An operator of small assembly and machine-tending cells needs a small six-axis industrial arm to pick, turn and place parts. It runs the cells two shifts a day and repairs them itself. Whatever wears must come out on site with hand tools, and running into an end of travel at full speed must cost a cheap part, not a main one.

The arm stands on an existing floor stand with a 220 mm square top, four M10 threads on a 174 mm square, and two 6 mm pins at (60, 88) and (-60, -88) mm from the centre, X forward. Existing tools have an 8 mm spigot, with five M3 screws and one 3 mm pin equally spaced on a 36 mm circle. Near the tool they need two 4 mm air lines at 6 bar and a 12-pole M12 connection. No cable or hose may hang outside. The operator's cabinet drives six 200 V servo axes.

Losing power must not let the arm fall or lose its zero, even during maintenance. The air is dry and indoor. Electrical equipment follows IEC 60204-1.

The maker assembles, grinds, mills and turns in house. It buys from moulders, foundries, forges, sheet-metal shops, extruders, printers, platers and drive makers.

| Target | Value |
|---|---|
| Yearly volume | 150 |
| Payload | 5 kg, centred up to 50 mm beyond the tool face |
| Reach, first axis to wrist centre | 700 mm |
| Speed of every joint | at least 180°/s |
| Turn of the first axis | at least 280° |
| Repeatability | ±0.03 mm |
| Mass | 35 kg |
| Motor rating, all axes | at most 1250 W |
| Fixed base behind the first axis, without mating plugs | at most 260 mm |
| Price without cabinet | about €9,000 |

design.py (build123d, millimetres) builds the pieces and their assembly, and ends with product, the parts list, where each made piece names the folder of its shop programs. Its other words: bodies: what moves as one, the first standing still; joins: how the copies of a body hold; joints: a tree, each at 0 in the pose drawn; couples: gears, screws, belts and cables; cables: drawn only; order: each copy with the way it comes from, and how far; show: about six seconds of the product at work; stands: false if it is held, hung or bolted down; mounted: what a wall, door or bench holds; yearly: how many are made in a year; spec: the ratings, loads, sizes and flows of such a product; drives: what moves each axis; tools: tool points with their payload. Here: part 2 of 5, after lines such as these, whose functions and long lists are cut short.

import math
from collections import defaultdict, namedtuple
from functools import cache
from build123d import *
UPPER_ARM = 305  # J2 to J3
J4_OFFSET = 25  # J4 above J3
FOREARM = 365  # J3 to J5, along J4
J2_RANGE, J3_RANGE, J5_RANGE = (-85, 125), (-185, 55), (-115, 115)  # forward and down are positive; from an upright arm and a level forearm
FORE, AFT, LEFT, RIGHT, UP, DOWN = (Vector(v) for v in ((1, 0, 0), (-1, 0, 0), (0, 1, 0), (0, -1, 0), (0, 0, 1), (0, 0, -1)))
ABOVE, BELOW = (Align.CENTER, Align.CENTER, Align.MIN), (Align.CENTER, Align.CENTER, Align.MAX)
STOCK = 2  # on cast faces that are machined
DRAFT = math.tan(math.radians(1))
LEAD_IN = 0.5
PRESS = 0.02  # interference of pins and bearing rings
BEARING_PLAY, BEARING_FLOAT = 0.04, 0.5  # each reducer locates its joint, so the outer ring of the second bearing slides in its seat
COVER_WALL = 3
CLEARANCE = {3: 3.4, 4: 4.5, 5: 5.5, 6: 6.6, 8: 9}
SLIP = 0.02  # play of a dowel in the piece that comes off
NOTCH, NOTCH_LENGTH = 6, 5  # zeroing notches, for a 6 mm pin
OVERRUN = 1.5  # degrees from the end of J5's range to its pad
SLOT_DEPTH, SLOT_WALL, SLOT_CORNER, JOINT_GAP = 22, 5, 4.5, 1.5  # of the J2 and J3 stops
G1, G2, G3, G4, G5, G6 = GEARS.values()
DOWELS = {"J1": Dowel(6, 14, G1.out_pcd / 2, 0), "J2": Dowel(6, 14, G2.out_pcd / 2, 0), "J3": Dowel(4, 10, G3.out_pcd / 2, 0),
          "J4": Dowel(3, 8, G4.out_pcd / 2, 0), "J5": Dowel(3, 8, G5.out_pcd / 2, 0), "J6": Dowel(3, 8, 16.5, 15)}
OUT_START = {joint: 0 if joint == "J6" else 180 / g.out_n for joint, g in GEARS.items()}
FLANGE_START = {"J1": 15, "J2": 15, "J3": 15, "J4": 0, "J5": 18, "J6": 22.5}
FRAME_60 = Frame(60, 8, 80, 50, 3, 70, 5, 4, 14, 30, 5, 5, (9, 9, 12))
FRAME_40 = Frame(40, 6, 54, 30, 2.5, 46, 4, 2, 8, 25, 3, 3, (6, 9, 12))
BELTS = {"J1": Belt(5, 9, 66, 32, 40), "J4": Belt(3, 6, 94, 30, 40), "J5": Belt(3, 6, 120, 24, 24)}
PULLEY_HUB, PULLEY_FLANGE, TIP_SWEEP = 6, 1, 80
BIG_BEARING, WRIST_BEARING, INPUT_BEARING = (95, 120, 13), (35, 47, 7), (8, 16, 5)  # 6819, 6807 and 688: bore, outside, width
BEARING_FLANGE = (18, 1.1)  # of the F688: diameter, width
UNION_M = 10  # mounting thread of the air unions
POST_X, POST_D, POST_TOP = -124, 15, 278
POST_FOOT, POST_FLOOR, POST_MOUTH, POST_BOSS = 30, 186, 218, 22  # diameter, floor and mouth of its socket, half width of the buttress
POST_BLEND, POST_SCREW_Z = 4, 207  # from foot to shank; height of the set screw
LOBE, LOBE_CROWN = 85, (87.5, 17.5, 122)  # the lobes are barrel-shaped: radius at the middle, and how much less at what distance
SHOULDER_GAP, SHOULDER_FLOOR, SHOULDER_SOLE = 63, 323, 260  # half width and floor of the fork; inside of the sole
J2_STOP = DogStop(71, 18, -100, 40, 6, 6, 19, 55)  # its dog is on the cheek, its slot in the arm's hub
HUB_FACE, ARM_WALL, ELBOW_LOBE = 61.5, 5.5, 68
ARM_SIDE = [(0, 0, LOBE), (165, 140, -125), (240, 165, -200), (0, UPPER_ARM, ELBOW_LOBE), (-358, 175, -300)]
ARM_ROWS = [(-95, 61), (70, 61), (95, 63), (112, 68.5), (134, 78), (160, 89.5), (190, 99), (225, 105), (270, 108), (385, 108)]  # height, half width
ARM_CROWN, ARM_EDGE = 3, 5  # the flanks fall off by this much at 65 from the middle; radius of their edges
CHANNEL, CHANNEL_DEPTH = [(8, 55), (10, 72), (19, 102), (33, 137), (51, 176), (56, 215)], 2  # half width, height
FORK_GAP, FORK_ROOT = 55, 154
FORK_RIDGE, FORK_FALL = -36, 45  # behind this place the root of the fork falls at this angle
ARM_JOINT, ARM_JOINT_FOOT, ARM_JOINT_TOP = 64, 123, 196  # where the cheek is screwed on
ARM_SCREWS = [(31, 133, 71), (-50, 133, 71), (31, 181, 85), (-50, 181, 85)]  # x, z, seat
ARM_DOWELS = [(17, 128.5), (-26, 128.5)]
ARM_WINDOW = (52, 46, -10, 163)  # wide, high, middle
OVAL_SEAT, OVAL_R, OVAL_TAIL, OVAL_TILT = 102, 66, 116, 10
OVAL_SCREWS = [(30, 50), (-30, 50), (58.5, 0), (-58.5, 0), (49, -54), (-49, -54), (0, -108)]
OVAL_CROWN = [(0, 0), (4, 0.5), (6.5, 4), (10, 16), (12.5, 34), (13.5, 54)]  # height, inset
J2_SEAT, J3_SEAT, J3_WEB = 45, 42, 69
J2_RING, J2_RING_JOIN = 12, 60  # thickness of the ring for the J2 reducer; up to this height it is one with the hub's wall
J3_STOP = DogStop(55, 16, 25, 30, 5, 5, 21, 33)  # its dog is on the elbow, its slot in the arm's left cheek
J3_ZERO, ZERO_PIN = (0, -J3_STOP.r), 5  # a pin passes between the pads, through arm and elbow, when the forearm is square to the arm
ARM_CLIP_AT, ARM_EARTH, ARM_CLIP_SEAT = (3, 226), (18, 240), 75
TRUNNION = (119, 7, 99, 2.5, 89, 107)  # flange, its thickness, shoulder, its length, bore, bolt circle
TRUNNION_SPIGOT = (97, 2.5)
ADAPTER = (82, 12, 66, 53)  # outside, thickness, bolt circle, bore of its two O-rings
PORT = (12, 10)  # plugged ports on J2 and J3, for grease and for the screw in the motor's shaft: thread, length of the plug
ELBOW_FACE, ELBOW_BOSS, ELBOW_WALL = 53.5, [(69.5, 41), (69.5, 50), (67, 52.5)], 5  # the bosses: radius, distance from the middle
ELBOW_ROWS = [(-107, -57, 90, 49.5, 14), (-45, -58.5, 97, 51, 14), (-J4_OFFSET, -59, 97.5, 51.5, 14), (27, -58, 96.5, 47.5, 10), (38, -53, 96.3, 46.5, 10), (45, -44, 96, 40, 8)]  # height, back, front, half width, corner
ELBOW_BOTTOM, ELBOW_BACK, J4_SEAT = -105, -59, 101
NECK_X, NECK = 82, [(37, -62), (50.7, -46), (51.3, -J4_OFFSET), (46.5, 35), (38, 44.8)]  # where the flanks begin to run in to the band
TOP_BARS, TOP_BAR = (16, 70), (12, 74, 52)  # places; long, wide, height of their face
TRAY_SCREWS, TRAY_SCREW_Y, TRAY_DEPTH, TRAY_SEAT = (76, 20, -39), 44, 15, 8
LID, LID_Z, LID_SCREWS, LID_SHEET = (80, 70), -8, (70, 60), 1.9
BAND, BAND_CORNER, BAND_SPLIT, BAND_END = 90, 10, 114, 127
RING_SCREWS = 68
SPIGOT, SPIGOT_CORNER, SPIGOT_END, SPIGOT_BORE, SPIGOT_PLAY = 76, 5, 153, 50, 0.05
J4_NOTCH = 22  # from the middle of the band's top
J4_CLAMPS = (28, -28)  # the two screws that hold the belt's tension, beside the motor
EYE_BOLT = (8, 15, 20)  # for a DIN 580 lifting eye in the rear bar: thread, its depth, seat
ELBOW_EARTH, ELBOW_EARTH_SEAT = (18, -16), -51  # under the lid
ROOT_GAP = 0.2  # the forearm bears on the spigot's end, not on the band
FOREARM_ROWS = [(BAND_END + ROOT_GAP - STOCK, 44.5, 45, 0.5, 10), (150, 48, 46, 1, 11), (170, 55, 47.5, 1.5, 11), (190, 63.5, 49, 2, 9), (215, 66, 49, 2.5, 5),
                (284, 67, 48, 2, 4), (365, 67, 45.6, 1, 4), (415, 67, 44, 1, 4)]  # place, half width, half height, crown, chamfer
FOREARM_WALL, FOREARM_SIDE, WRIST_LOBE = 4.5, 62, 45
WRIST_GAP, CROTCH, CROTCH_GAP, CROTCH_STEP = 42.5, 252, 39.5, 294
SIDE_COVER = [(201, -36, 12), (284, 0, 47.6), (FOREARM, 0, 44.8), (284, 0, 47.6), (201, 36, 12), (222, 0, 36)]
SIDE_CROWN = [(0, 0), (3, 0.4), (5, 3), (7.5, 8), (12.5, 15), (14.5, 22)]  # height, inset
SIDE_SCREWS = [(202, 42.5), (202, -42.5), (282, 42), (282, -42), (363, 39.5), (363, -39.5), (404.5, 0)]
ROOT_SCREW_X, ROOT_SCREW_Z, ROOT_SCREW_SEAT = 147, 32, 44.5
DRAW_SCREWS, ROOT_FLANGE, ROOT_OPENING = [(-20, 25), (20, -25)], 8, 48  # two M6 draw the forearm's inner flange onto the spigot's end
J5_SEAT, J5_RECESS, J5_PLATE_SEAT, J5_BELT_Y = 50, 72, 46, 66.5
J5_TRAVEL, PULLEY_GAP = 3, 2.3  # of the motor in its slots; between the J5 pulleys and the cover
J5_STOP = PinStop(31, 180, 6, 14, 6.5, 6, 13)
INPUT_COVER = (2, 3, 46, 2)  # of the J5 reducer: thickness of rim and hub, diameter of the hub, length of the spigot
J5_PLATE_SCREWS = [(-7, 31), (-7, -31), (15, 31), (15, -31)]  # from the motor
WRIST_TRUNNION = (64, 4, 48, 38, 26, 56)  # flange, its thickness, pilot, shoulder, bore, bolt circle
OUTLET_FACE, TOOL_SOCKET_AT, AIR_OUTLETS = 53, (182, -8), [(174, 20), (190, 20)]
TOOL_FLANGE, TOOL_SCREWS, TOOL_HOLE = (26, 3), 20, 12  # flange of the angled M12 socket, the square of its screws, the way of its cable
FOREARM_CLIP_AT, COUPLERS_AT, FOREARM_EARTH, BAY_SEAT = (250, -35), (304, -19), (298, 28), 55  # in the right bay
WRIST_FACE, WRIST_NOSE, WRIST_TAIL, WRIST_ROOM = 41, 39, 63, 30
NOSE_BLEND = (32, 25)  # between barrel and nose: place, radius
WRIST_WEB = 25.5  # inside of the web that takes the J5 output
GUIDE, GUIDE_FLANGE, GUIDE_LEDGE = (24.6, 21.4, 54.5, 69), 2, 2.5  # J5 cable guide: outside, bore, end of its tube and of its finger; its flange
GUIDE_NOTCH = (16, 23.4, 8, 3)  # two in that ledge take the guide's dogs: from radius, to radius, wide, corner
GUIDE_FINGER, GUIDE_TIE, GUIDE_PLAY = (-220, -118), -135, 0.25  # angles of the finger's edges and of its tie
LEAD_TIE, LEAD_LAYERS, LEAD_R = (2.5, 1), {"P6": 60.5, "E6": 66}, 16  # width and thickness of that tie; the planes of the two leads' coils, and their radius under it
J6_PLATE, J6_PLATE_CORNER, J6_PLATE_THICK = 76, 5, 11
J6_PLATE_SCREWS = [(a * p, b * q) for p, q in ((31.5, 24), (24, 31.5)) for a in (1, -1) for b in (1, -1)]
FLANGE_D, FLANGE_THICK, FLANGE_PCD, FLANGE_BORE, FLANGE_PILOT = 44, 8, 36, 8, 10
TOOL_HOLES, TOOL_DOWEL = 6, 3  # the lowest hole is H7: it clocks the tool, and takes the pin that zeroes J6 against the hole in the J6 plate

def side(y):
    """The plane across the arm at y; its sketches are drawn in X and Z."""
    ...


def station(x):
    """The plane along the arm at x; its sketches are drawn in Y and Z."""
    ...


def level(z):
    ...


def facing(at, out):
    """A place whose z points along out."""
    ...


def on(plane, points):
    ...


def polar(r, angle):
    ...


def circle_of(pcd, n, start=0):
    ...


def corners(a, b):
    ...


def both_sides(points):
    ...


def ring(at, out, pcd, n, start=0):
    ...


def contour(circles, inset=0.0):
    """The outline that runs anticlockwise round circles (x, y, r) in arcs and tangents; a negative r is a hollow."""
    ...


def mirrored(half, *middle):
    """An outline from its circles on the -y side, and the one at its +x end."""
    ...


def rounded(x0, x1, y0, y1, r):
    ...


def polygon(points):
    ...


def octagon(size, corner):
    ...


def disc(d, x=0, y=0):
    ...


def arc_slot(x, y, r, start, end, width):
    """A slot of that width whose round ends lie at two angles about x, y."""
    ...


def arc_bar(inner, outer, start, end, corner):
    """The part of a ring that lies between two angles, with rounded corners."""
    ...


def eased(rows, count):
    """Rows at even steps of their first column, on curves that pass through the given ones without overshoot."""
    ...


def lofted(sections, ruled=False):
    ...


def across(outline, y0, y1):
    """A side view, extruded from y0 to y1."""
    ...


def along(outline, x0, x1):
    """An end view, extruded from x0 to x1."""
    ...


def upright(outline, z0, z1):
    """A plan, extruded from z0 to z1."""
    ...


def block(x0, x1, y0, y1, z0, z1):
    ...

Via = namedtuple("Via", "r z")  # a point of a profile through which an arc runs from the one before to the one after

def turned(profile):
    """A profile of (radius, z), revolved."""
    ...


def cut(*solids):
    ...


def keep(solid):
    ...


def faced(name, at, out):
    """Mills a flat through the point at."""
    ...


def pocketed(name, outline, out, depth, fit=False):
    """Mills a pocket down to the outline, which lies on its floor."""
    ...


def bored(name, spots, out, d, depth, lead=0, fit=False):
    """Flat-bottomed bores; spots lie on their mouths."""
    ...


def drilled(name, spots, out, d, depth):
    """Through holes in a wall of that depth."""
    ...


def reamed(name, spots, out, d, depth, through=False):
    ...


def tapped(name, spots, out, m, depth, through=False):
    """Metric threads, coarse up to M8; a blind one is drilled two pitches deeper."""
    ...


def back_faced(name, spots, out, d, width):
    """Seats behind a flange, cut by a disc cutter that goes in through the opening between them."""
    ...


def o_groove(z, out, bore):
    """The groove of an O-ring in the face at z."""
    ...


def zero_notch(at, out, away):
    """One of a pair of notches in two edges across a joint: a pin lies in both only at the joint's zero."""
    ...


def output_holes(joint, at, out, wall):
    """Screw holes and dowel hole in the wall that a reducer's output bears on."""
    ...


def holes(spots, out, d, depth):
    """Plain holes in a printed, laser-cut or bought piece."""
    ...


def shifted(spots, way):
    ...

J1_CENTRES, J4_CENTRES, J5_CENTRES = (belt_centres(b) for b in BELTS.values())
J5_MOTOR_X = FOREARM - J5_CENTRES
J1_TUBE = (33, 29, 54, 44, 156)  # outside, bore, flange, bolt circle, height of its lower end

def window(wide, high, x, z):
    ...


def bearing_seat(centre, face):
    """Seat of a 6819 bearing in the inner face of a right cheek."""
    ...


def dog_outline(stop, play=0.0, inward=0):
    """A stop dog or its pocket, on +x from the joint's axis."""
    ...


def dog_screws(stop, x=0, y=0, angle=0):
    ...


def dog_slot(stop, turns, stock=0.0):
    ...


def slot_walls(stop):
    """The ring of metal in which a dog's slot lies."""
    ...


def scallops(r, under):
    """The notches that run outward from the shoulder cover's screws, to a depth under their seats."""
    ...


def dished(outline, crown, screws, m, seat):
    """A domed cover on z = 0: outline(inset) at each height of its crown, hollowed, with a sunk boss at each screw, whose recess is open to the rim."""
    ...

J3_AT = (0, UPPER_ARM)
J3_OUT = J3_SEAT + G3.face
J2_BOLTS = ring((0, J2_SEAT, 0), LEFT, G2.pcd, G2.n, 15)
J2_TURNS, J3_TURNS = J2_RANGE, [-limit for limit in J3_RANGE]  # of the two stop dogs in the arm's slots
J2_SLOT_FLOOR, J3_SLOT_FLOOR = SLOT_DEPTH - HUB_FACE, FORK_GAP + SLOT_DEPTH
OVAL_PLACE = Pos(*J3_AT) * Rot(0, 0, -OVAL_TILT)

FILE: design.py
OVAL_BOLTS = [tuple((OVAL_PLACE * Pos(x, y)).position)[:2] for x, y in OVAL_SCREWS]


def oval(inset=0.0):
    """Half a circle above, half an ellipse below."""
    r = OVAL_R - inset
    return Face(Wire([Edge.make_circle(r, start_angle=0, end_angle=180), Edge.make_ellipse(r, OVAL_TAIL - inset * 1.3, start_angle=180, end_angle=360)]))


def fork_gap(wall=0.0):
    outline = contour([(0, FORK_ROOT + FORK_GAP, FORK_GAP + wall), (0, 500, FORK_GAP + wall)])
    return along(outline, FORK_RIDGE, 120) + Solid.extrude(station(FORK_RIDGE) * outline, AFT.rotate(Axis.Y, -FORK_FALL) * 90)


@cache
def arm_form(wall=0.0):
    """Upper arm and cheek as one body, or what lies a wall inside it."""
    sections, reach = [], 95
    rows = eased(ARM_ROWS, 33)
    for before, (z, half), after in zip(rows[:1] + rows, rows, rows[1:] + rows[-1:]):
        half -= wall * math.hypot(1, (after[1] - before[1]) / (after[0] - before[0]))
        edge = half - ARM_CROWN * (reach / 65) ** 2
        a, b, c, d = (reach, edge, z), (-reach, edge, z), (-reach, -edge, z), (reach, -edge, z)
        sections.append(Face(Wire([Edge.make_three_point_arc(a, (0, half, z), b), Edge.make_line(b, c), Edge.make_three_point_arc(c, (0, -half, z), d), Edge.make_line(d, a)])))
    with BuildPart() as form:
        add(lofted(sections))
        keep(across(contour(ARM_SIDE, wall), -120, 120))
        if not wall:
            fillet([e for e in form.edges() if e.geom_type != GeomType.LINE and abs(e.center().Y) > 40], ARM_EDGE)
    return form.part


@cache
def upper_arm_skin():
    with BuildPart() as channel:
        with BuildSketch(station(-100)):
            with BuildLine():
                for way in (1, -1):
                    Spline(*((way * y, z) for y, z in CHANNEL), tangents=((0, 1), (0, 1)))
                Polyline(CHANNEL[0], (CHANNEL[0][0], -100), (-CHANNEL[0][0], -100), (-CHANNEL[0][0], CHANNEL[0][1]))
                Line(CHANNEL[-1], (-CHANNEL[-1][0], CHANNEL[-1][1]))
            make_face()
        extrude(amount=200)
        cut(across(contour(ARM_SIDE, CHANNEL_DEPTH), -70, 70))
    with BuildPart() as skin:
        add(arm_form())
        cut(fork_gap(), channel.part)
        add([across(disc(2 * LOBE - 1), way * 50, way * (HUB_FACE + STOCK)) for way in (1, -1)])
        add(across(OVAL_PLACE * oval(-0.3), 85, OVAL_SEAT + 8))
        cut(block(-100, 100, -120, -ARM_JOINT - STOCK, ARM_JOINT_FOOT + STOCK, 400), block(-100, 100, -120, 0, ARM_JOINT_TOP - 1.5, 400), block(-100, 100, OVAL_SEAT + STOCK, 120, 150, 400))
    return skin.part


@cache
def upper_arm_room():
    with BuildPart() as room:
        add(arm_form(ARM_WALL + 1))
        cut(fork_gap(ARM_WALL + 3))
        cut(block(-100, 100, -120, 8 - ARM_JOINT, ARM_JOINT_FOOT - 14, 400), block(-100, 100, -120, 0, ARM_JOINT_TOP - 8, 400))
        cut(across(disc(G2.od + 8), J2_SEAT - J2_RING, 70), across(disc(TRUNNION[0] + 10), -70, 18 - HUB_FACE))  # rings for reducer and trunnion
        cut(block(-100, 100, J2_SEAT - J2_RING, 70, -100, J2_RING_JOIN))
        cut(across(slot_walls(J2_STOP), -70, J2_SLOT_FLOOR + SLOT_WALL))
        cut(across(disc(G3.body + 12, *J3_AT), 50, J3_WEB + STOCK), block(-100, 100, OVAL_SEAT - 8, 120, 175, 400))
        cut(across(Pos(*J3_AT) * slot_walls(J3_STOP), 50, J3_SLOT_FLOOR + SLOT_WALL))
        holes(on(side(-70), ARM_SCREWS), RIGHT, 18, 23)
        add(across(disc(G2.body - 2 * STOCK), 0, 75))
        add(across(disc(G2.od - 3), J2_SEAT + STOCK, 76))
        add(across(disc(TRUNNION_SPIGOT[0] - 2 * STOCK), -75, 0))
        add(across(OVAL_PLACE * oval(14), 84, 115))
        add(across(window(*ARM_WINDOW), -75, -52) - fork_gap(4))
        add([across(dog_slot(J2_STOP, J2_TURNS, STOCK), -75, J2_SLOT_FLOOR - STOCK), across(Pos(*J3_AT) * dog_slot(J3_STOP, J3_TURNS, STOCK), 50, J3_SLOT_FLOOR - STOCK)])
    return room.part


def trunnion_seat(centre, face):
    flange, thick, *_, pcd = TRUNNION
    bored("trunnion seat", on(side(-face), [centre]), RIGHT, flange + 1, thick)
    bored("trunnion pilot", on(side(thick - face), [centre]), RIGHT, TRUNNION_SPIGOT[0] + 0.03, TRUNNION_SPIGOT[1] + 1, LEAD_IN, True)
    tapped("trunnion", ring((centre[0], thick - face, centre[1]), RIGHT, pcd, 6), RIGHT, 4, 11, True)


def make_upper_arm():
    with BuildPart() as arm:
        add(upper_arm_skin())
        cut(upper_arm_room())
        bored("right hub face", [(0, -HUB_FACE - 4, 0)], RIGHT, 2 * LOBE + 3, 4)
        pocketed("face for the cheek", side(-ARM_JOINT) * rounded(-100, 100, ARM_JOINT_FOOT, 225, 12), RIGHT, 12)
        trunnion_seat((0, 0), HUB_FACE)
        pocketed("J2 stop slot", side(J2_SLOT_FLOOR) * dog_slot(J2_STOP, J2_TURNS), RIGHT, SLOT_DEPTH)
        tapped("cheek", on(side(-ARM_JOINT), ARM_SCREWS[:3]), RIGHT, 6, 10.5)
        tapped("cheek, into the fork", on(side(-ARM_JOINT), ARM_SCREWS[3:]), RIGHT, 6, 10.5, True)
        reamed("cheek dowels", on(side(-ARM_JOINT), ARM_DOWELS), RIGHT, 4 - PRESS, 9, True)
        bored("room for the J3 housing", on(side(FORK_GAP - 1), [J3_AT]), RIGHT, G3.body + 3, J3_SEAT + G3.top + 2 - FORK_GAP)
        bored("J3 pilot", on(side(J3_SEAT + G3.top + 1), [J3_AT]), RIGHT, G3.out_d + 0.03, G3.face - G3.top - 1, LEAD_IN, True)
        output_holes("J3", (0, J3_OUT, UPPER_ARM), RIGHT, J3_WEB + STOCK - J3_OUT)
        pocketed("J3 stop slot", side(J3_SLOT_FLOOR) * Pos(*J3_AT) * dog_slot(J3_STOP, J3_TURNS), RIGHT, SLOT_DEPTH + 1)
        reamed("J3 zeroing hole", [Vector(J3_ZERO[0], FORK_GAP, UPPER_ARM + J3_ZERO[1])], RIGHT, ZERO_PIN, SLOT_DEPTH + SLOT_WALL + 1, True)
        faced("seat of the oval cover", (0, OVAL_SEAT, 0), LEFT)
        tapped("oval cover", on(side(OVAL_SEAT), OVAL_BOLTS), LEFT, 3, 7)
        bored("seat of the J3 screws", on(side(J3_WEB + 4), [J3_AT]), LEFT, G3.out_pcd + 12, 4)
        tapped("port", on(side(J3_WEB), [J3_AT]), LEFT, PORT[0], J3_WEB - J3_OUT, True)
        bored("left hub face", [(0, HUB_FACE + 4, 0)], LEFT, 2 * LOBE + 3, 4)
        zero_notch((-LOBE, HUB_FACE, 0), LEFT, AFT)
        bored("reducer seat", [(0, HUB_FACE, 0)], LEFT, G2.od + 1, HUB_FACE - J2_SEAT)
        bored("reducer pilot", [(0, J2_SEAT, 0)], LEFT, G2.body + 0.03, 13, LEAD_IN, True)
        tapped("reducer", J2_BOLTS, LEFT, G2.m, J2_RING, True)
    return arm.part


@cache
def arm_cheek_skin():
    with BuildPart() as skin:
        add(arm_form())
        add(across(OVAL_PLACE * oval(-0.3), -85, -OVAL_SEAT - 8))
        keep(along(polygon([(-OVAL_SEAT - STOCK, ARM_JOINT_FOOT + 1), (STOCK - ARM_JOINT, ARM_JOINT_FOOT + 1), (STOCK - ARM_JOINT, ARM_JOINT_TOP - STOCK), (STOCK - FORK_GAP, ARM_JOINT_TOP - STOCK),
                            (STOCK - FORK_GAP, 400), (-OVAL_SEAT - STOCK, 400)]), -100, 100))
    return skin.part


@cache
def arm_cheek_room():
    with BuildPart() as room:
        add(arm_form(ARM_WALL))
        keep(block(-100, 100, 8 - OVAL_SEAT, -FORK_GAP - 6, 150, 400))
        cut(block(-100, 100, -ARM_JOINT - 5, 0, 100, ARM_JOINT_TOP + 6), across(disc(2 * ELBOW_LOBE + 4, *J3_AT), -FORK_GAP - 18, 0))
        holes(on(side(-50), ARM_SCREWS), LEFT, 22, 60)
        cut(*(across(disc(14, *at), -ARM_CLIP_SEAT - STOCK, -50) for at in (ARM_CLIP_AT, ARM_EARTH)))
        add(across(OVAL_PLACE * oval(14), -115, -84))
        add(across(disc(BIG_BEARING[1] - 11, *J3_AT), -80, -45))
        add(across(window(*ARM_WINDOW), -ARM_JOINT - 10, -55))
    return room.part


def make_arm_cheek():
    with BuildPart() as cheek:
        add(arm_cheek_skin())
        cut(arm_cheek_room())
        faced("inner face", (0, -FORK_GAP, 0), LEFT)
        pocketed("joint face", side(-ARM_JOINT) * rounded(-100, 100, 95, ARM_JOINT_TOP, 12), LEFT, ARM_JOINT - FORK_GAP)
        bearing_seat(J3_AT, FORK_GAP)
        reamed("dowels", on(side(-ARM_JOINT), ARM_DOWELS), LEFT, 4 + SLIP, 14, True)
        drilled("cheek screws", on(side(-ARM_JOINT), ARM_SCREWS), LEFT, CLEARANCE[6], 22)
        faced("seat of the oval cover", (0, -OVAL_SEAT, 0), RIGHT)
        tapped("oval cover", on(side(-OVAL_SEAT), OVAL_BOLTS), RIGHT, 3, 7)
        bored("seats of clip and earth stud", on(side(-ARM_CLIP_SEAT - 3), [ARM_CLIP_AT, ARM_EARTH]), RIGHT, 16, 3)
        tapped("clip and earth stud", on(side(-ARM_CLIP_SEAT), [ARM_CLIP_AT, ARM_EARTH]), RIGHT, 4, 8)
        for x, z, seat in ARM_SCREWS:
            pocketed("scallop", side(-seat) * contour([(x, z, 7), (x + math.copysign(20, x), z, 7)]), RIGHT, 16)
    return cheek.part


def make_oval_cover():
    return dished(oval, OVAL_CROWN, OVAL_SCREWS, 3, 5)


# ================================================================ Elbow
ELBOW_AXIS = (0, -J4_OFFSET)
J3_BOLTS = ring((0, J3_SEAT, -J4_OFFSET), LEFT, G3.pcd, G3.n, 15)
J4_BOLTS = ring((J4_SEAT, 0, 0), FORE, G4.pcd, G4.n)
RING_BOLTS = on(station(J4_SEAT), corners(RING_SCREWS, RING_SCREWS))
TRAY_BOLTS = on(level(ELBOW_BOTTOM), both_sides([(x, TRAY_SCREW_Y) for x in TRAY_SCREWS]))
LID_BOLTS = on(station(ELBOW_BACK), [(y, LID_Z + z) for y, z in corners(*LID_SCREWS)])
J3_DOG_PLACE, ELBOW_ZERO = Pos(*ELBOW_AXIS) * Rot(0, 0, J3_STOP.angle), Vector(J3_ZERO[0], ELBOW_FACE, J3_ZERO[1] - J4_OFFSET)
EYE_AT, ELBOW_STUD = Vector(TOP_BARS[0], 0, TOP_BAR[2]), Vector(ELBOW_EARTH_SEAT, *ELBOW_EARTH)
DRIVER_HOLES = on(station(ELBOW_BACK + 1), [(y, -J4_CENTRES) for y in J4_CLAMPS])


def elbow_form(wall=0.0):
    rows = [(z - wall * (z > 0) * (z / ELBOW_ROWS[-1][0]) ** 2, back + wall, front - wall, half - wall, r - wall) for z, back, front, half, r in ELBOW_ROWS]
    return lofted([level(z) * rounded(back, front, -half, half, r) for z, back, front, half, r in rows], True)


@cache
def elbow_skin():
    long, wide, face = TOP_BAR
    with BuildPart() as skin:
        add(elbow_form())
        with Locations(*(facing(DOWN * J4_OFFSET, out) for out in (LEFT, RIGHT))):
            add(turned([(0, ELBOW_BOSS[0][1]), *ELBOW_BOSS, (ELBOW_BOSS[-1][0], ELBOW_FACE + STOCK), (0, ELBOW_FACE + STOCK)]))
        half, flat = BAND / 2, BAND / 2 - BAND_CORNER
        band = [(flat, -half), (half, -flat), (half, -J4_OFFSET), (half, flat), (flat, half)]
        add(lofted([station(x) * polygon([*rim, *((-y, z) for y, z in reversed(rim))]) for x, rim in ((NECK_X, NECK), (J4_SEAT, band), (J4_SEAT + STOCK, band))], True))
        add(along(rounded(-LID[0] / 2 - 1, LID[0] / 2 + 1, LID_Z - LID[1] / 2 - 1, LID_Z + LID[1] / 2 + 1, 6), ELBOW_BACK - STOCK, -50))
        add([lofted([level(z) * rounded(x - long / 2 - g, x + long / 2 + g, -wide / 2 - g, wide / 2 + g, 2) for z, g in ((42, 0.5), (face + STOCK, 0))], True) for x in TOP_BARS])
        add(lofted([level(z) * disc(EYE_BOLT[2] + 2 * g, EYE_AT.X) for z, g in ((42, 0.5), (face + STOCK, 0))], True))
    return skin.part


@cache
def elbow_room():
    with BuildPart() as room:
        add(elbow_form(ELBOW_WALL))
        cut(block(-70, 110, -60, 60, -120, ELBOW_BOTTOM + 8), block(J4_SEAT - 11, 110, -60, 60, -44, 60), block(-70, ELBOW_BACK + 8, -60, 60, -48, 60))
        cut(across(disc(TRUNNION[0] + 4, *ELBOW_AXIS), -60, 18 - ELBOW_FACE), across(disc(G3.od + 9, *ELBOW_AXIS), J3_SEAT - 8, 60))
        cut(across(J3_DOG_PLACE * dog_outline(J3_STOP, -SLOT_WALL), J3_SEAT - 8, 60))
        holes([ELBOW_ZERO], LEFT, 14, 13)
        holes([EYE_AT], UP, EYE_BOLT[2], EYE_BOLT[1] + 7)
        add(upright(rounded(-51, 80, -37, 37, 8), -115, -90))
        add(along(disc(G4.body - 2 * STOCK), 80, 112))
        add(along(rounded(-30, 30, LID_Z - 25, LID_Z + 25, 6), -68, -45))
        add(across(disc(TRUNNION_SPIGOT[0] - 2 * STOCK, *ELBOW_AXIS), -62, 0))
        add(across(disc(G3.body - 2 * STOCK, *ELBOW_AXIS), 0, 62))
        add(across(disc(G3.od - 3, *ELBOW_AXIS), J3_SEAT + STOCK, 63))
        cut(along(contour([(*ELBOW_EARTH, 5.5), (34, ELBOW_EARTH[1], 5.5)]), ELBOW_EARTH_SEAT - STOCK, ELBOW_EARTH_SEAT + 8), block(-70, ELBOW_EARTH_SEAT + 8, 30, 60, ELBOW_EARTH[1] - 5.5, ELBOW_EARTH[1] + 5.5))
    return room.part


def make_elbow():
    with BuildPart() as elbow:
        add(elbow_skin())
        cut(elbow_room())
        faced("right face", (0, -ELBOW_FACE, 0), RIGHT)
        trunnion_seat(ELBOW_AXIS, ELBOW_FACE)
        faced("left face", (0, ELBOW_FACE, 0), LEFT)
        bored("J3 reducer seat", on(side(ELBOW_FACE), [ELBOW_AXIS]), LEFT, G3.od + 1, ELBOW_FACE - J3_SEAT)
        bored("J3 reducer pilot", on(side(J3_SEAT), [ELBOW_AXIS]), LEFT, G3.body + 0.03, 9, LEAD_IN, True)
        tapped("J3 reducer", J3_BOLTS, LEFT, G3.m, 8, True)
        floor = side(ELBOW_FACE - J3_STOP.key)
        pocketed("pocket of the stop dog", floor * J3_DOG_PLACE * dog_outline(J3_STOP, inward=4), LEFT, J3_STOP.key)  # open to the reducer's seat
        tapped("stop dog", on(floor, dog_screws(J3_STOP, *ELBOW_AXIS, J3_STOP.angle)), LEFT, J3_STOP.m, 10.5)
        reamed("J3 zeroing hole", [ELBOW_ZERO], LEFT, ZERO_PIN, 7)
        faced("J4 seat", (J4_SEAT, 0, 0), FORE)
        bored("J4 reducer pilot", [(J4_SEAT, 0, 0)], FORE, G4.body + 0.03, 12, LEAD_IN, True)
        tapped("J4 reducer", J4_BOLTS, FORE, G4.m, 8)
        tapped("J4 ring", RING_BOLTS, FORE, 4, 7.5)
        faced("rim for the tray", (0, 0, ELBOW_BOTTOM), DOWN)
        tapped("tray", TRAY_BOLTS, DOWN, 3, 8, True)
        pocketed("seat of the lid", station(ELBOW_BACK) * rounded(-LID[0] / 2 - 3, LID[0] / 2 + 3, LID_Z - LID[1] / 2 - 12, LID_Z + LID[1] / 2 + 12, 6), AFT, 11)
        tapped("lid", LID_BOLTS, AFT, 3, 8, True)
        tapped("ways of the driver", DRIVER_HOLES, AFT, 6, ELBOW_WALL + 1, True)
        bored("seat of the earth stud", [ELBOW_STUD + AFT * 3], AFT, 12, 3)
        tapped("earth stud", [ELBOW_STUD], AFT, 4, 8, True)
        faced("top bars", (0, 0, TOP_BAR[2]), UP)
        tapped("lifting eye", [EYE_AT], UP, *EYE_BOLT[:2])
        tapped("user mounts", on(level(TOP_BAR[2]), both_sides([(x, 24) for x in TOP_BARS])), UP, 4, 7)
    return elbow.part


def make_elbow_tray():
    _, back, front, half, r = ELBOW_ROWS[0]

    def scallops(radius, top):
        return [upright(contour([(x, y, radius), (x, 2 * y, radius)]), -TRAY_DEPTH - 1, top) for x, y, _ in TRAY_BOLTS]
    with BuildPart() as tray:
        add(upright(rounded(back, front, -half, half, r), -TRAY_DEPTH, 0))
        fillet(tray.faces().sort_by(Axis.Z)[0].edges(), 10)
        with BuildPart(mode=Mode.SUBTRACT) as room:
            add(upright(rounded(back + COVER_WALL, front - COVER_WALL, COVER_WALL - half, half - COVER_WALL, r - COVER_WALL), COVER_WALL - TRAY_DEPTH, 0))
            fillet(room.faces().sort_by(Axis.Z)[0].edges(), 10 - COVER_WALL)
            cut(*scallops(9.5, 0))
        cut(*scallops(7, -TRAY_SEAT))
        holes(shifted(TRAY_BOLTS, DOWN * ELBOW_BOTTOM), UP, CLEARANCE[3], TRAY_DEPTH)
    return tray.part


def make_j4_ring():
    thick = BAND_SPLIT - 0.5 - J4_SEAT
    with BuildPart() as guard:
        add(upright(octagon(BAND, BAND_CORNER), 0, thick))
        bored("bore", [(0, 0, thick)], UP, G4.od + 0.4, thick + 0.5)
        bored("heads", on(level(thick), corners(RING_SCREWS, RING_SCREWS)), UP, 7.5, thick - 6)
        drilled("screws", on(level(6), corners(RING_SCREWS, RING_SCREWS)), UP, CLEARANCE[4], 6)
        zero_notch((J4_NOTCH, BAND / 2, thick), UP, LEFT)
    return guard.part


J4_OUT = J4_SEAT + G4.face
J4_TUBE = (18.5, 16.5, 32, 26, 50)  # outside, bore, flange, bolt circle, place of its rear end
ROOT_BOLTS = [(ROOT_SCREW_X, z) for z in (ROOT_SCREW_Z, -ROOT_SCREW_Z)]


def spigot(play=0.0):
    half = SPIGOT / 2 - play
    return rounded(-half, half, -half, half, SPIGOT_CORNER)


def make_j4_output_plate():
    with BuildPart() as plate:
        add(along(octagon(BAND, BAND_CORNER), BAND_SPLIT, BAND_END))
        add(along(spigot(SPIGOT_PLAY), BAND_END, SPIGOT_END))
        chamfer(plate.faces().sort_by(Axis.X)[-1].edges(), LEAD_IN)
        bored("room for the screws", [(SPIGOT_END, 0, 0)], FORE, SPIGOT_BORE, SPIGOT_END - BAND_END)
        bored("room for the J4 housing", [(BAND_SPLIT, 0, 0)], AFT, G4.body + 1.5, J4_SEAT + G4.top + 0.7 - BAND_SPLIT)
        bored("J4 pilot", [(J4_SEAT + G4.top + 0.7, 0, 0)], AFT, G4.out_d + 0.03, G4.face - G4.top - 0.7, LEAD_IN, True)
        drilled("cable tube", [Vector(J4_OUT, 0, 0)], AFT, J4_TUBE[0], BAND_END - J4_OUT)
        output_holes("J4", (J4_OUT, 0, 0), AFT, BAND_END - J4_OUT)
        zero_notch((BAND_SPLIT, J4_NOTCH, BAND / 2), AFT, UP)
        tapped("draw screws", on(station(SPIGOT_END), DRAW_SCREWS), FORE, 6, 13)
        tapped("tube screws", ring((J4_OUT, 0, 0), AFT, J4_TUBE[3], 3), AFT, 3, BAND_END - J4_OUT, True)
        for out in (LEFT, RIGHT):
            tapped("forearm", on(side(out.Y * SPIGOT / 2), ROOT_BOLTS), out, 4, 9.5)
    return plate.part


# ================================================================ Forearm
J5_AT = (FOREARM, 0)
J5_BOLTS = ring((FOREARM, J5_SEAT, 0), LEFT, G5.pcd, G5.n, FLANGE_START["J5"])
J5_PLATE_BOLTS = on(side(J5_PLATE_SEAT), [(round(J5_MOTOR_X) + x, z) for x, z in J5_PLATE_SCREWS])
WRIST_TRUNNION_BOLTS = ring((FOREARM, -J5_SEAT, 0), RIGHT, WRIST_TRUNNION[5], 4, 45)
J5_PIN_AT = Vector(FOREARM - J5_STOP.r, -WRIST_GAP, 0)
TOOL_BOLTS = shifted(on(level(OUTLET_FACE), corners(TOOL_SCREWS, TOOL_SCREWS)), Vector(TOOL_SOCKET_AT))
DRAW_SEAT = SPIGOT_END + ROOT_FLANGE

def forearm_section(x, half, high, crown, corner):
    points = [(half + high * DRAFT, 0), (half, high - corner), (half - corner, high), (corner - half, high), (-half, high - corner), (-half - high * DRAFT, 0)]
    edges = []
    for way in (1, -1):
        p = [(way * y, way * z) for y, z in points]
        edges += [Edge.make_line(*p[0:2]), Edge.make_line(*p[1:3]), Edge.make_three_point_arc(p[2], (0, way * (high + crown)), p[3]), Edge.make_line(*p[3:5]), Edge.make_line(*p[4:6])]
    return station(x) * Face(Wire(edges))


def wrist_gap(wall=0.0):
    r = CROTCH_GAP + wall
    with BuildPart() as gap:
        add(upright(contour([(CROTCH + 34, -5.5, r - 5.5), (450, -5.5, r - 5.5), (450, 5.5, r - 5.5), (CROTCH + 34, 5.5, r - 5.5)]), -70, 70))
        add(upright(polygon(both_sides([(460, WRIST_GAP + wall), (CROTCH_STEP + 3, WRIST_GAP + wall), (CROTCH_STEP - 3, WRIST_GAP + wall - 6)])), -70, 70))
    return gap.part


@cache
def forearm_skin():
    with BuildPart() as skin:
        add(lofted([forearm_section(*row) for row in eased(FOREARM_ROWS, 25)]))
        keep(across(contour([(100, 0, 100), (*J5_AT, WRIST_LOBE)]), -FOREARM_SIDE - STOCK, FOREARM_SIDE + STOCK))
        cut(wrist_gap())
        add(lofted([level(z) * rounded(165 - g, 199 + g, -23 - g, 29 + g, 5) for z, g in ((45, 1), (OUTLET_FACE + STOCK, 0))], True))  # pad of the tool outlets
    return skin.part


@cache
def forearm_room():
    wall, floor = FOREARM_WALL, WRIST_GAP + FOREARM_WALL + 0.5
    rows = eased([(x, min(half - wall - 1, FOREARM_SIDE - 6), high - wall, crown, 9) for x, half, high, crown, _ in FOREARM_ROWS[:6]], 14)
    with BuildPart() as room:
        add(lofted([forearm_section(*row) for row in rows]))
        cut(wrist_gap(wall), block(100, DRAW_SEAT + STOCK, -70, 70, -70, 70))
        add(along(disc(ROOT_OPENING), 115, DRAW_SEAT + 6))
        add(along(spigot(STOCK), 115, SPIGOT_END - STOCK))
        for way in (1, -1):
            add(across(contour(SIDE_COVER, 6), way * floor, way * 72))
        for way in (1, -1):
            cut(across(disc(2 * WRIST_LOBE, *J5_AT), way * 40, way * (J5_SEAT + STOCK)))
            holes(on(side(way * 80), SIDE_SCREWS[:2] + SIDE_SCREWS[4:]), LEFT * way, 10, 36)
            holes(on(side(way * 80), SIDE_SCREWS[2:4]), LEFT * way, 10, 80 - WRIST_GAP)  # the middle bosses stand on the wall of the fork
            cut(block(205, 250, 36, J5_PLATE_SEAT + STOCK, *sorted((way * 27, way * 60))))  # ledges of the motor plate
            add(across(disc(WRIST_TRUNNION[2] - 2 * STOCK, *J5_AT), way * 35, way * 60))
        cut(across(contour([(*FOREARM_CLIP_AT, 5), (FOREARM_CLIP_AT[0], -55, 5)]), -J5_SEAT - STOCK, -38))
        holes(on(side(-BAY_SEAT - STOCK), [COUPLERS_AT, FOREARM_EARTH]), RIGHT, 10, 14)
    return room.part


def make_forearm():
    with BuildPart() as forearm:
        add(forearm_skin())
        cut(forearm_room())
        faced("rear face", (BAND_END + ROOT_GAP, 0, 0), AFT)
        pocketed("socket", station(SPIGOT_END) * spigot(), AFT, SPIGOT_END - BAND_END, True)
        drilled("draw screws", on(station(SPIGOT_END), DRAW_SCREWS), AFT, CLEARANCE[6], ROOT_FLANGE + STOCK)
        back_faced("seats of the draw screws", on(station(DRAW_SEAT), [(y / 2, z / 2) for y, z in DRAW_SCREWS]), AFT, ROOT_OPENING - 3, 4)
        for out in (LEFT, RIGHT):
            faced("seat of the cover", out * FOREARM_SIDE, out)
            tapped("cover", on(side(out.Y * FOREARM_SIDE), SIDE_SCREWS), out, 3, 7)
            bored("J5 recess", on(side(out.Y * FOREARM_SIDE), [J5_AT]), out, J5_RECESS, FOREARM_SIDE - J5_SEAT)
            for x, z in ROOT_BOLTS:
                pocketed("scallop", side(out.Y * ROOT_SCREW_SEAT) * contour([(x, z, 5), (x, 1.5 * z, 5)]), out, 8)
            drilled("root screws", on(side(out.Y * ROOT_SCREW_SEAT), ROOT_BOLTS), out, CLEARANCE[4], ROOT_SCREW_SEAT - SPIGOT / 2)
        bored("J5 reducer pilot", on(side(J5_SEAT), [J5_AT]), LEFT, G5.body + 0.03, 8.5, LEAD_IN, True)
        tapped("J5 reducer", J5_BOLTS, LEFT, G5.m, J5_SEAT - WRIST_GAP, True)
        pocketed("seat of the motor plate", side(J5_PLATE_SEAT) * rounded(round(J5_MOTOR_X) - 25, round(J5_MOTOR_X) + 28, -38, 38, 5), LEFT, FOREARM_SIDE - J5_PLATE_SEAT)
        tapped("motor plate", J5_PLATE_BOLTS, LEFT, 4, 10, True)
        bored("trunnion pilot", on(side(-J5_SEAT), [J5_AT]), RIGHT, WRIST_TRUNNION[2] + 0.03, 8.5, LEAD_IN, True)
        tapped("trunnion", WRIST_TRUNNION_BOLTS, RIGHT, 3, J5_SEAT - WRIST_GAP, True)
        reamed("J5 stop pin", [J5_PIN_AT + RIGHT * (J5_SEAT - WRIST_GAP)], RIGHT, J5_STOP.d - PRESS, J5_SEAT - WRIST_GAP + 1, True)
        for seat, spots in ((J5_SEAT, [FOREARM_CLIP_AT]), (BAY_SEAT, [COUPLERS_AT, FOREARM_EARTH])):
            bored("seats of clips and earth stud", on(side(-seat - 3), spots), RIGHT, 11, 3)
            tapped("clips and earth stud", on(side(-seat), spots), RIGHT, 4, 8.5)
        faced("outlet pad", (0, 0, OUTLET_FACE), UP)
        drilled("way of the tool cable", on(level(OUTLET_FACE), [TOOL_SOCKET_AT]), UP, TOOL_HOLE, 9)
        tapped("tool socket", TOOL_BOLTS, UP, 3, 9, True)
        pocketed("zeroing notch", level(WRIST_LOBE - NOTCH / 2) * contour([(FOREARM, WRIST_GAP + y - NOTCH / 2, NOTCH / 2) for y in (0, NOTCH_LENGTH)]), UP, NOTCH)
        tapped("air outlets", on(level(OUTLET_FACE), AIR_OUTLETS), UP, UNION_M, 11, True)
    return forearm.part


def make_forearm_cover():
    top = SIDE_CROWN[-1][0]

    def outline(inset):  # the two rear corners stay round
        return contour([(x + 0.7 * inset, z - math.copysign(0.7 * inset, z), r + 0.7 * inset) if z else (x, z, r) for x, z, r in SIDE_COVER], inset)
    with BuildPart() as cover:
        add(dished(outline, SIDE_CROWN, SIDE_SCREWS, 3, 4))
        add(Pos(343, 0, top + 2.5) * Rot(0, -1.6, 0) * upright(contour([(-75, 0, 19), (-19, 0, 19)]), -2.8, 0))  # the name plate's ramp
        holes(on(level(top + 3), [(331, 10), (331, -10)]), UP, 2, 4)
        belt = BELTS["J5"]
        reach, face = tip_radius(belt, belt.motor) + 2 + PULLEY_GAP, J5_BELT_Y + tooth_face(belt) / 2 + PULLEY_FLANGE - FOREARM_SIDE
        cut(upright(contour([(J5_MOTOR_X + way * J5_TRAVEL / 2, 0, reach) for way in (-1, 1)]), 0, face + PULLEY_GAP))  # room for the J5 motor's pulley
    return cover.part


# ================================================================ Wrist
J5_OUT = J5_SEAT + G5.flange - G5.face
J6_SEAT = WRIST_NOSE + J6_PLATE_THICK
J5_OUT_BOLTS = ring((0, WRIST_WEB, 0), RIGHT, G5.out_pcd, G5.out_n, OUT_START["J5"])
MOTOR_WAY = 58  # the J6 motor passes in through this bore


J5_PAD_SPAN = math.degrees((J5_STOP.pad - J5_STOP.d - 1) / J5_STOP.r)  # between the centres of a pad's round ends
J5_SLOT = [J5_STOP.angle + limit + math.copysign(OVERRUN + math.degrees((J5_STOP.d + 0.5) / J5_STOP.r) + J5_PAD_SPAN, limit) for limit in J5_RANGE]
GUIDE_SEAT = WRIST_FACE - WRIST_BEARING[2] - BEARING_FLOAT - GUIDE_FLANGE  # floor of the bearing's seat


def wrist_tail(wall=0.0):
    r = J6_PLATE / 2 - wall
    return lofted([level(z) * contour([(J6_PLATE / 2 - WRIST_TAIL, 0, r - abs(z) * 2 * DRAFT), (0, 0, r - abs(z) * 2 * DRAFT)]) for z in (2 - r, 0, r - 2)], True)


@cache
def wrist_skin():
    with BuildPart() as skin:
        add(across(disc(2 * WRIST_LOBE), -WRIST_FACE - STOCK, WRIST_FACE + STOCK))
        add(along(octagon(J6_PLATE, J6_PLATE_CORNER), 0, WRIST_NOSE + STOCK))
        half, (x, r) = J6_PLATE / 2, NOSE_BLEND
        add(across(contour(mirrored([(5, -12, WRIST_LOBE - 13.2), (x, 0.1 - half - r, -r), (x + 8, 6 - half, 5)])), J6_PLATE_CORNER - half, half - J6_PLATE_CORNER))
        add(wrist_tail())
        cut(block(WRIST_NOSE + STOCK, 60, -60, 60, -60, 60))
    return skin.part


@cache
def wrist_room():
    with BuildPart() as room:
        add(across(disc(2 * WRIST_LOBE - 10), -WRIST_ROOM - 1, WRIST_ROOM - STOCK))
        cut(block(24, 60, -60, 60, -60, 60))
        add(wrist_tail(5) & block(-70, 0, -WRIST_ROOM, WRIST_ROOM - STOCK - 1, -60, 60))
        add(along(disc(MOTOR_WAY - 1, -0.5, 0) & rounded(-40, WRIST_ROOM - STOCK - 0.5, -40, 40, 1), 0, 50))
        cut(across(disc(WRIST_BEARING[1] + 10), -40, GUIDE_LEDGE - GUIDE_SEAT))
        add(across(disc(WRIST_BEARING[1] - 8), -50, 0))
        cut(across(disc(G5.body + 5), WRIST_WEB - STOCK, 40))
        add(across(disc(G5.out_d - 2 * STOCK), J5_OUT + STOCK, 50))
    return room.part


def guide_notches(play=0.0):
    inner, outer, wide, corner = GUIDE_NOTCH
    return [Rot(0, 0, angle) * rounded(inner + play, outer - play, play - wide / 2, wide / 2 - play, corner - play) for angle in (90, -90)]


def make_wrist():
    outside, depth = WRIST_BEARING[1], WRIST_FACE - GUIDE_SEAT
    with BuildPart() as wrist:
        add(wrist_skin())
        cut(wrist_room())
        faced("right face", RIGHT * WRIST_FACE, RIGHT)
        bored("bearing seat", [RIGHT * WRIST_FACE], RIGHT, outside + BEARING_PLAY / 2, depth, LEAD_IN, True)
        bored("way and seat of the J5 screws", [RIGHT * (WRIST_FACE - depth)], RIGHT, outside - 4, WRIST_FACE - depth + WRIST_WEB)
        for notch in guide_notches():
            pocketed("notch for the cable guide", side(GUIDE_LEDGE + 0.5 - GUIDE_SEAT) * notch, RIGHT, GUIDE_LEDGE + 0.5)
        pocketed("J5 stop slot", side(J5_STOP.depth - WRIST_FACE) * arc_slot(0, 0, J5_STOP.r, *J5_SLOT, J5_STOP.d + 1), RIGHT, J5_STOP.depth)
        faced("left face", LEFT * WRIST_FACE, LEFT)
        shoulder = J5_OUT + G5.face - G5.top - 0.7
        bored("room for the J5 housing", [LEFT * WRIST_FACE], LEFT, G5.body + 3, WRIST_FACE - shoulder)
        bored("J5 pilot", [LEFT * shoulder], LEFT, G5.out_d + 0.03, shoulder - J5_OUT, LEAD_IN, True)
        output_holes("J5", LEFT * J5_OUT, LEFT, J5_OUT - WRIST_WEB)
        zero_notch((0, WRIST_FACE, WRIST_LOBE), LEFT, UP)
        faced("nose", FORE * WRIST_NOSE, FORE)
        bored("pilot of the J6 plate", [FORE * WRIST_NOSE], FORE, MOTOR_WAY + 2.03, 3, LEAD_IN, True)
        tapped("J6 plate", on(station(WRIST_NOSE), J6_PLATE_SCREWS), FORE, 4, 10.5)
    return wrist.part


def lead_tie_outline(inset=0.0):
    """The tie round the guide's finger and both leads: radius, and place along the J5 axis."""
    return rounded(GUIDE[1] / 2 - 0.2 + inset, LEAD_R + 2.7 - inset, GUIDE[2] + 2.7 + inset, GUIDE[3] - inset, 0.3 - inset)


def make_j5_cable_guide():
    """It turns with the wrist, behind whose bearing it is keyed, and carries the J6 leads through the trunnion to the start of their coil."""
    outside, bore, tube_end, finger_end = GUIDE
    rim, face = WRIST_BEARING[1] / 2 - GUIDE_PLAY, GUIDE_SEAT + GUIDE_FLANGE
    with BuildPart() as guide:
        add(turned([*arc_of(bore / 2 + 1, GUIDE_SEAT + 1, 1, 180, 270), (rim, GUIDE_SEAT), (rim, face), (rim - 1, face), (rim - 1, face - 0.5), (outside / 2, face - 0.5), (outside / 2, finger_end), (bore / 2, finger_end)]))
        cut(upright(arc_bar(bore / 4, outside, GUIDE_FINGER[1], GUIDE_FINGER[0] + 360, 1), tube_end, finger_end))
        fillet(guide.edges(Select.NEW), 0.6)
        add([upright(dog, GUIDE_SEAT - GUIDE_LEDGE, GUIDE_SEAT + 1) for dog in guide_notches(GUIDE_PLAY)])
        with Locations(Rot(0, 0, GUIDE_TIE)):
            add(block(0, outside, -LEAD_TIE[0] / 2 - 0.5, LEAD_TIE[0] / 2 + 0.5, tube_end + 0.7, tube_end + 2.7), mode=Mode.SUBTRACT)  # slot for the tie
    return guide.part


J6_PILOT, J6_SPIGOT = 38, 2.5  # diameter of the reducer in its plate, length of the plate in the wrist
J6_O_RINGS = (34, 50)  # bores, under the motor and under the reducer


def make_j6_plate():
    thick, motor = J6_PLATE_THICK, FRAME_40
    with BuildPart() as plate:
        add(upright(octagon(J6_PLATE, J6_PLATE_CORNER), 0, thick))
        Cylinder(MOTOR_WAY / 2 + 1, J6_SPIGOT, align=BELOW)
        bored("reducer pilot", [(0, 0, thick)], UP, J6_PILOT + 0.03, G6.depth + 0.5, LEAD_IN, True)
        drilled("way of the shaft", [Vector(0, 0, thick - G6.depth)], UP, 20, thick)
        tapped("reducer", ring((0, 0, thick), UP, G6.pcd, G6.n, 22.5), UP, G6.m, 8)
        drilled("wrist screws", on(level(thick), J6_PLATE_SCREWS), UP, CLEARANCE[4], thick)
        bored("seat of the motor", [(0, 0, -J6_SPIGOT)], DOWN, motor.corner + 1, J6_SPIGOT)
        bored("motor pilot", [(0, 0, 0)], DOWN, motor.pilot + 0.03, motor.spigot + 0.5, LEAD_IN, True)
        tapped("motor", on(level(0), circle_of(motor.pcd, motor.n, 135)), DOWN, motor.m, 7.1)
        o_groove(0, DOWN, J6_O_RINGS[0])
        o_groove(thick, UP, J6_O_RINGS[1])
        reamed("zeroing hole", [Vector(0, -J6_PLATE / 2, thick / 2)], RIGHT, TOOL_DOWEL, 6)
    return plate.part


FLANGE_PROFILE = [(0, -2), (FLANGE_PILOT / 2 - 0.3, -2), (FLANGE_PILOT / 2 - 0.01, -1.7), (FLANGE_PILOT / 2 - 0.01, 0), (FLANGE_D / 2 - 0.4, 0), (FLANGE_D / 2, 0.4),
                  (FLANGE_D / 2, FLANGE_THICK - 0.4), (FLANGE_D / 2 - 0.4, FLANGE_THICK), (0, FLANGE_THICK)]


def make_tool_flange():
    dowel, (locating, *threads) = DOWELS["J6"], ring((0, 0, FLANGE_THICK), UP, FLANGE_PCD, TOOL_HOLES, -90)
    with BuildPart() as flange:
        add(turned(FLANGE_PROFILE))
        bored("tool pilot", [(0, 0, FLANGE_THICK)], UP, FLANGE_BORE, 6, 0.3, True)
        bored("heads", ring((0, 0, FLANGE_THICK), UP, G6.out_pcd, G6.out_n), UP, 7.5, FLANGE_THICK - 3)
        drilled("J6 output", ring((0, 0, 3), UP, G6.out_pcd, G6.out_n), UP, CLEARANCE[G6.out_m], 3)
        tapped("tool", threads, UP, 3, FLANGE_THICK, True)
        reamed("tool dowel", [locating], UP, TOOL_DOWEL, FLANGE_THICK + 1, True)
        reamed("J6 dowel", on(level(0), [polar(dowel.r, dowel.angle)]), DOWN, dowel.d - PRESS, dowel.length / 2 + 0.5)
    return flange.part


# ================================================================ Turned pieces
# Each has its outer and its inner profile as (radius, z), rising in z.
Profile = namedtuple("Profile", "outer inner")


def stepped(steps, inner=False, edge=0.4):
    """A profile from steps (diameter, from, to), with every outside corner broken."""
    points, way = [], 1 if inner else -1
    for k, (d, z0, z1) in enumerate(steps):
        r = d / 2
        before, after = (not 0 <= j < len(steps) or (steps[j][0] - d) * way > 2 * edge + 0.2 for j in (k - 1, k + 1))
        points += [(r + way * edge, z0), (r, z0 + edge)] if before else [(r, z0)]
        points += [(r, z1 - edge), (r + way * edge, z1)] if after else [(r, z1)]
    return points


def arc_of(r, z, radius, start, end):
    """An arc of a profile about r, z."""
    a, b, c = ((r + u, z + v) for u, v in (polar(radius, angle) for angle in (start, (start + end) / 2, end)))
    return [a, Via(*b), c]


def flared(bore, z, radius):
    """The rounded mouth of a bore that ends at z."""
    return arc_of(bore / 2 + radius, z - radius, radius, 180, 90)


def profile(outer, inner, edge=0.4):
    return Profile(stepped(outer, edge=edge), stepped(inner, True, edge))


def revolved(shape):
    return turned(shape.outer + shape.inner[::-1])


JOURNAL = TRUNNION[1] + TRUNNION[3]
TRUNNION_FITS = [(TRUNNION_SPIGOT[0], -TRUNNION_SPIGOT[1], 0), (BIG_BEARING[0] + PRESS, JOURNAL, JOURNAL + BIG_BEARING[2])]  # spigot and journal, both ground
TRUNNION_PROFILE = profile([TRUNNION_FITS[0], (TRUNNION[0], 0, TRUNNION[1]), (TRUNNION[2], TRUNNION[1], JOURNAL), TRUNNION_FITS[1]], [(TRUNNION[4], -TRUNNION_SPIGOT[1], JOURNAL + BIG_BEARING[2])], 0.6)
WRIST_JOURNAL = J5_SEAT - WRIST_FACE
WRIST_TRUNNION_FITS = [(WRIST_TRUNNION[2], 0, 7), (WRIST_BEARING[0] + PRESS / 2, WRIST_JOURNAL, WRIST_JOURNAL + WRIST_BEARING[2])]
WRIST_TRUNNION_PROFILE = profile([(WRIST_TRUNNION[0], -WRIST_TRUNNION[1], 0), WRIST_TRUNNION_FITS[0], (WRIST_TRUNNION[3], 7, WRIST_JOURNAL), WRIST_TRUNNION_FITS[1]],
                                 [(WRIST_TRUNNION[4], -WRIST_TRUNNION[1], WRIST_JOURNAL + WRIST_BEARING[2])])
ADAPTER_PROFILE = profile([(ADAPTER[0], 0, ADAPTER[1]), (FRAME_60.pilot - 0.03, ADAPTER[1], ADAPTER[1] + 2)],
                          [(FRAME_60.pilot + 0.03, 0, FRAME_60.spigot + 0.5), (22, FRAME_60.spigot + 0.5, ADAPTER[1] + 2)])
TUBE_FLANGE = 2.5
J1_TUBE_PROFILE = profile([(J1_TUBE[0], J1_TUBE[4] - SHOULDER_SOLE, 0), (J1_TUBE[2], 0, TUBE_FLANGE)], [(J1_TUBE[1], J1_TUBE[4] - SHOULDER_SOLE, TUBE_FLANGE)])
J4_TUBE_PROFILE = Profile(stepped([(J4_TUBE[0] - 0.1, J4_TUBE[4] - BAND_END, 0), (J4_TUBE[2], 0, TUBE_FLANGE)], edge=0.2),
                          stepped([(J4_TUBE[1], J4_TUBE[4] - BAND_END, 0)], True, 0.2)[:2] + flared(J4_TUBE[1], TUBE_FLANGE, 2))
J4_BUSH = (24, 4, 3)  # snaps onto the tube's rear end: outside, length behind the tube, radius of its mouth
BUSH_FINGERS, FINGER_LENGTH, FINGER_WALL, FINGER_SLIT = 8, 5, 1, 3.2  # they lie on the tube
BARB, BARB_LEAD, BARB_LAND, BARB_PLAY, BARB_GROOVE = 0.3, 0.8, 0.7, 0.2, 2  # of each finger: ledge, lead-in, land, end play, width of the tube's groove
BARB_R, BARB_BACK = (J4_TUBE[0] - 0.1) / 2 - BARB, FINGER_LENGTH - BARB_LEAD - BARB_LAND
GROOVE_START = J4_TUBE[4] - BAND_END + BARB_BACK - BARB_PLAY
J4_TUBE_GROOVE = [(J4_TUBE[0] / 2, GROOVE_START), (BARB_R, GROOVE_START), (BARB_R, GROOVE_START + BARB_GROOVE), (J4_TUBE[0] / 2, GROOVE_START + BARB_GROOVE)]
J4_BUSH_RECESS = [(BARB_R, -BARB_BACK), (J4_TUBE[0] / 2, -BARB_BACK), (J4_TUBE[0] / 2, 0), (BARB_R, 0)]
J4_BUSH_PROFILE = Profile(stepped([(J4_TUBE[0] + 2 * FINGER_WALL, -FINGER_LENGTH, 0), (J4_BUSH[0], 0, J4_BUSH[1])], edge=0.3),
                          [(J4_TUBE[0] / 2, -FINGER_LENGTH), (BARB_R, BARB_LEAD - FINGER_LENGTH), (BARB_R, 0),
                           *stepped([(J4_TUBE[1], 0, J4_BUSH[1])], True, 0.3)[:2], *flared(J4_TUBE[1], J4_BUSH[1], J4_BUSH[2])])
POST_SHANK, POST_LENGTH = POST_MOUTH - POST_FLOOR, POST_TOP - POST_FLOOR
POST_PROFILE = Profile([(0, 0), *stepped([(POST_FOOT - 0.05, 0, POST_SHANK)], edge=LEAD_IN), *arc_of(POST_D / 2 + POST_BLEND, POST_SHANK + POST_BLEND, POST_BLEND, 270, 180),
                        *stepped([(POST_D, POST_SHANK, POST_LENGTH)], edge=LEAD_IN)[2:], (0, POST_LENGTH)], [])
# Cover and shaft of the J5 input are drawn in the reducer's frame. The cover's bearing locates the shaft both ways: the retainer holds its flange in a recess,
# and its inner ring lies between the collar and the pulley's spacer. A screw in the shaft's tail draws the second bearing and the wave generator against the collar; that bearing's outer ring floats in the output
J5_INLET, COLLAR, TAIL_BEARING, TAIL_GAP = 43, (11, 2), 15, 0.2
SHAFT_END = J5_SEAT + G5.flange - J5_BELT_Y - 4.5
COLLAR_AT, RECESS_FLOOR = INPUT_BEARING[2] - INPUT_COVER[1], BEARING_FLANGE[1] - INPUT_COVER[1]
SHAFT_TAIL = TAIL_BEARING + INPUT_BEARING[2] - TAIL_GAP
SHAFT_KEY, SHAFT_KEYS = (2, 8, 1.2), (SHAFT_END + 5, 9.5)  # DIN 6885 A: side, length, depth of its seat; middles
INPUT_END = FRAME_40._replace(key=SHAFT_KEY[0])
INPUT_COVER_PROFILE = profile([(INPUT_COVER[2], -INPUT_COVER[1], -INPUT_COVER[0]), (G5.od, -INPUT_COVER[0], 0), (J5_INLET - 0.02, 0, INPUT_COVER[3])],
                              [(BEARING_FLANGE[0] + 0.4, -INPUT_COVER[1], RECESS_FLOOR), (INPUT_BEARING[1] - PRESS / 4, RECESS_FLOOR, INPUT_COVER[3])], 0.3)
INPUT_SHAFT_FITS = [(INPUT_BEARING[0] + PRESS / 4, *ends) for ends in ((SHAFT_END, COLLAR_AT), (COLLAR_AT + COLLAR[1], SHAFT_TAIL))]  # both ground to k5
INPUT_SHAFT_STEPS = [INPUT_SHAFT_FITS[0], (COLLAR[0], COLLAR_AT, COLLAR_AT + COLLAR[1]), INPUT_SHAFT_FITS[1]]
INPUT_SHAFT_PROFILE = Profile([(0, SHAFT_END), *stepped(INPUT_SHAFT_STEPS, edge=0.3), (0, INPUT_SHAFT_STEPS[-1][2])], [])


def make_trunnion():
    thick, pcd = TRUNNION[1], TRUNNION[5]
    with BuildPart() as trunnion:
        add(revolved(TRUNNION_PROFILE))
        bored("heads", ring((0, 0, thick), UP, pcd, 6), UP, 7.5, thick - 3)
        drilled("screws", ring((0, 0, 3), UP, pcd, 6), UP, CLEARANCE[4], 3)
    return trunnion.part


def make_wrist_trunnion():
    with BuildPart() as trunnion:
        add(revolved(WRIST_TRUNNION_PROFILE))
        drilled("screws", ring((0, 0, -WRIST_TRUNNION[1]), DOWN, WRIST_TRUNNION[5], 4, 45), DOWN, CLEARANCE[3], WRIST_TRUNNION[1])
    return trunnion.part


def make_motor_adapter():
    _, thick, pcd, seal = ADAPTER
    with BuildPart() as adapter:
        add(revolved(ADAPTER_PROFILE))
        bored("heads", ring((0, 0, 0), DOWN, pcd, 4), DOWN, 7.5, 4.5)
        drilled("reducer screws", ring((0, 0, 4.5), DOWN, pcd, 4), DOWN, CLEARANCE[4], thick - 4.5)
        tapped("motor", ring((0, 0, 0), DOWN, FRAME_60.pcd, 4, 45), DOWN, FRAME_60.m, thick, True)
        o_groove(0, DOWN, seal)
        o_groove(thick, UP, seal)
    return adapter.part


def cable_tube(shape, pcd):
    with BuildPart() as tube:
        add(revolved(shape))
        drilled("screws", ring((0, 0, TUBE_FLANGE), UP, pcd, 3), UP, CLEARANCE[3], TUBE_FLANGE)
    return tube.part


def make_j1_cable_tube():
    return cable_tube(J1_TUBE_PROFILE, J1_TUBE[3])


def make_j4_cable_tube():
    with BuildPart() as tube:
        add(cable_tube(J4_TUBE_PROFILE, J4_TUBE[3]))
        cut(turned(J4_TUBE_GROOVE))
    return tube.part


def make_j4_cable_bush():
    with BuildPart() as bush:
        add(revolved(J4_BUSH_PROFILE))
        cut(turned(J4_BUSH_RECESS))
        with BuildSketch():
            with PolarLocations(BARB_R, BUSH_FINGERS):
                Rectangle(4 * FINGER_WALL, FINGER_SLIT)
        extrude(amount=-FINGER_LENGTH, mode=Mode.SUBTRACT)
    return bush.part


def make_stop_post():
    with BuildPart() as post:
        add(revolved(POST_PROFILE))
        tapped("screw of the buffer", [UP * POST_LENGTH], UP, 8, 12)
    return post.part
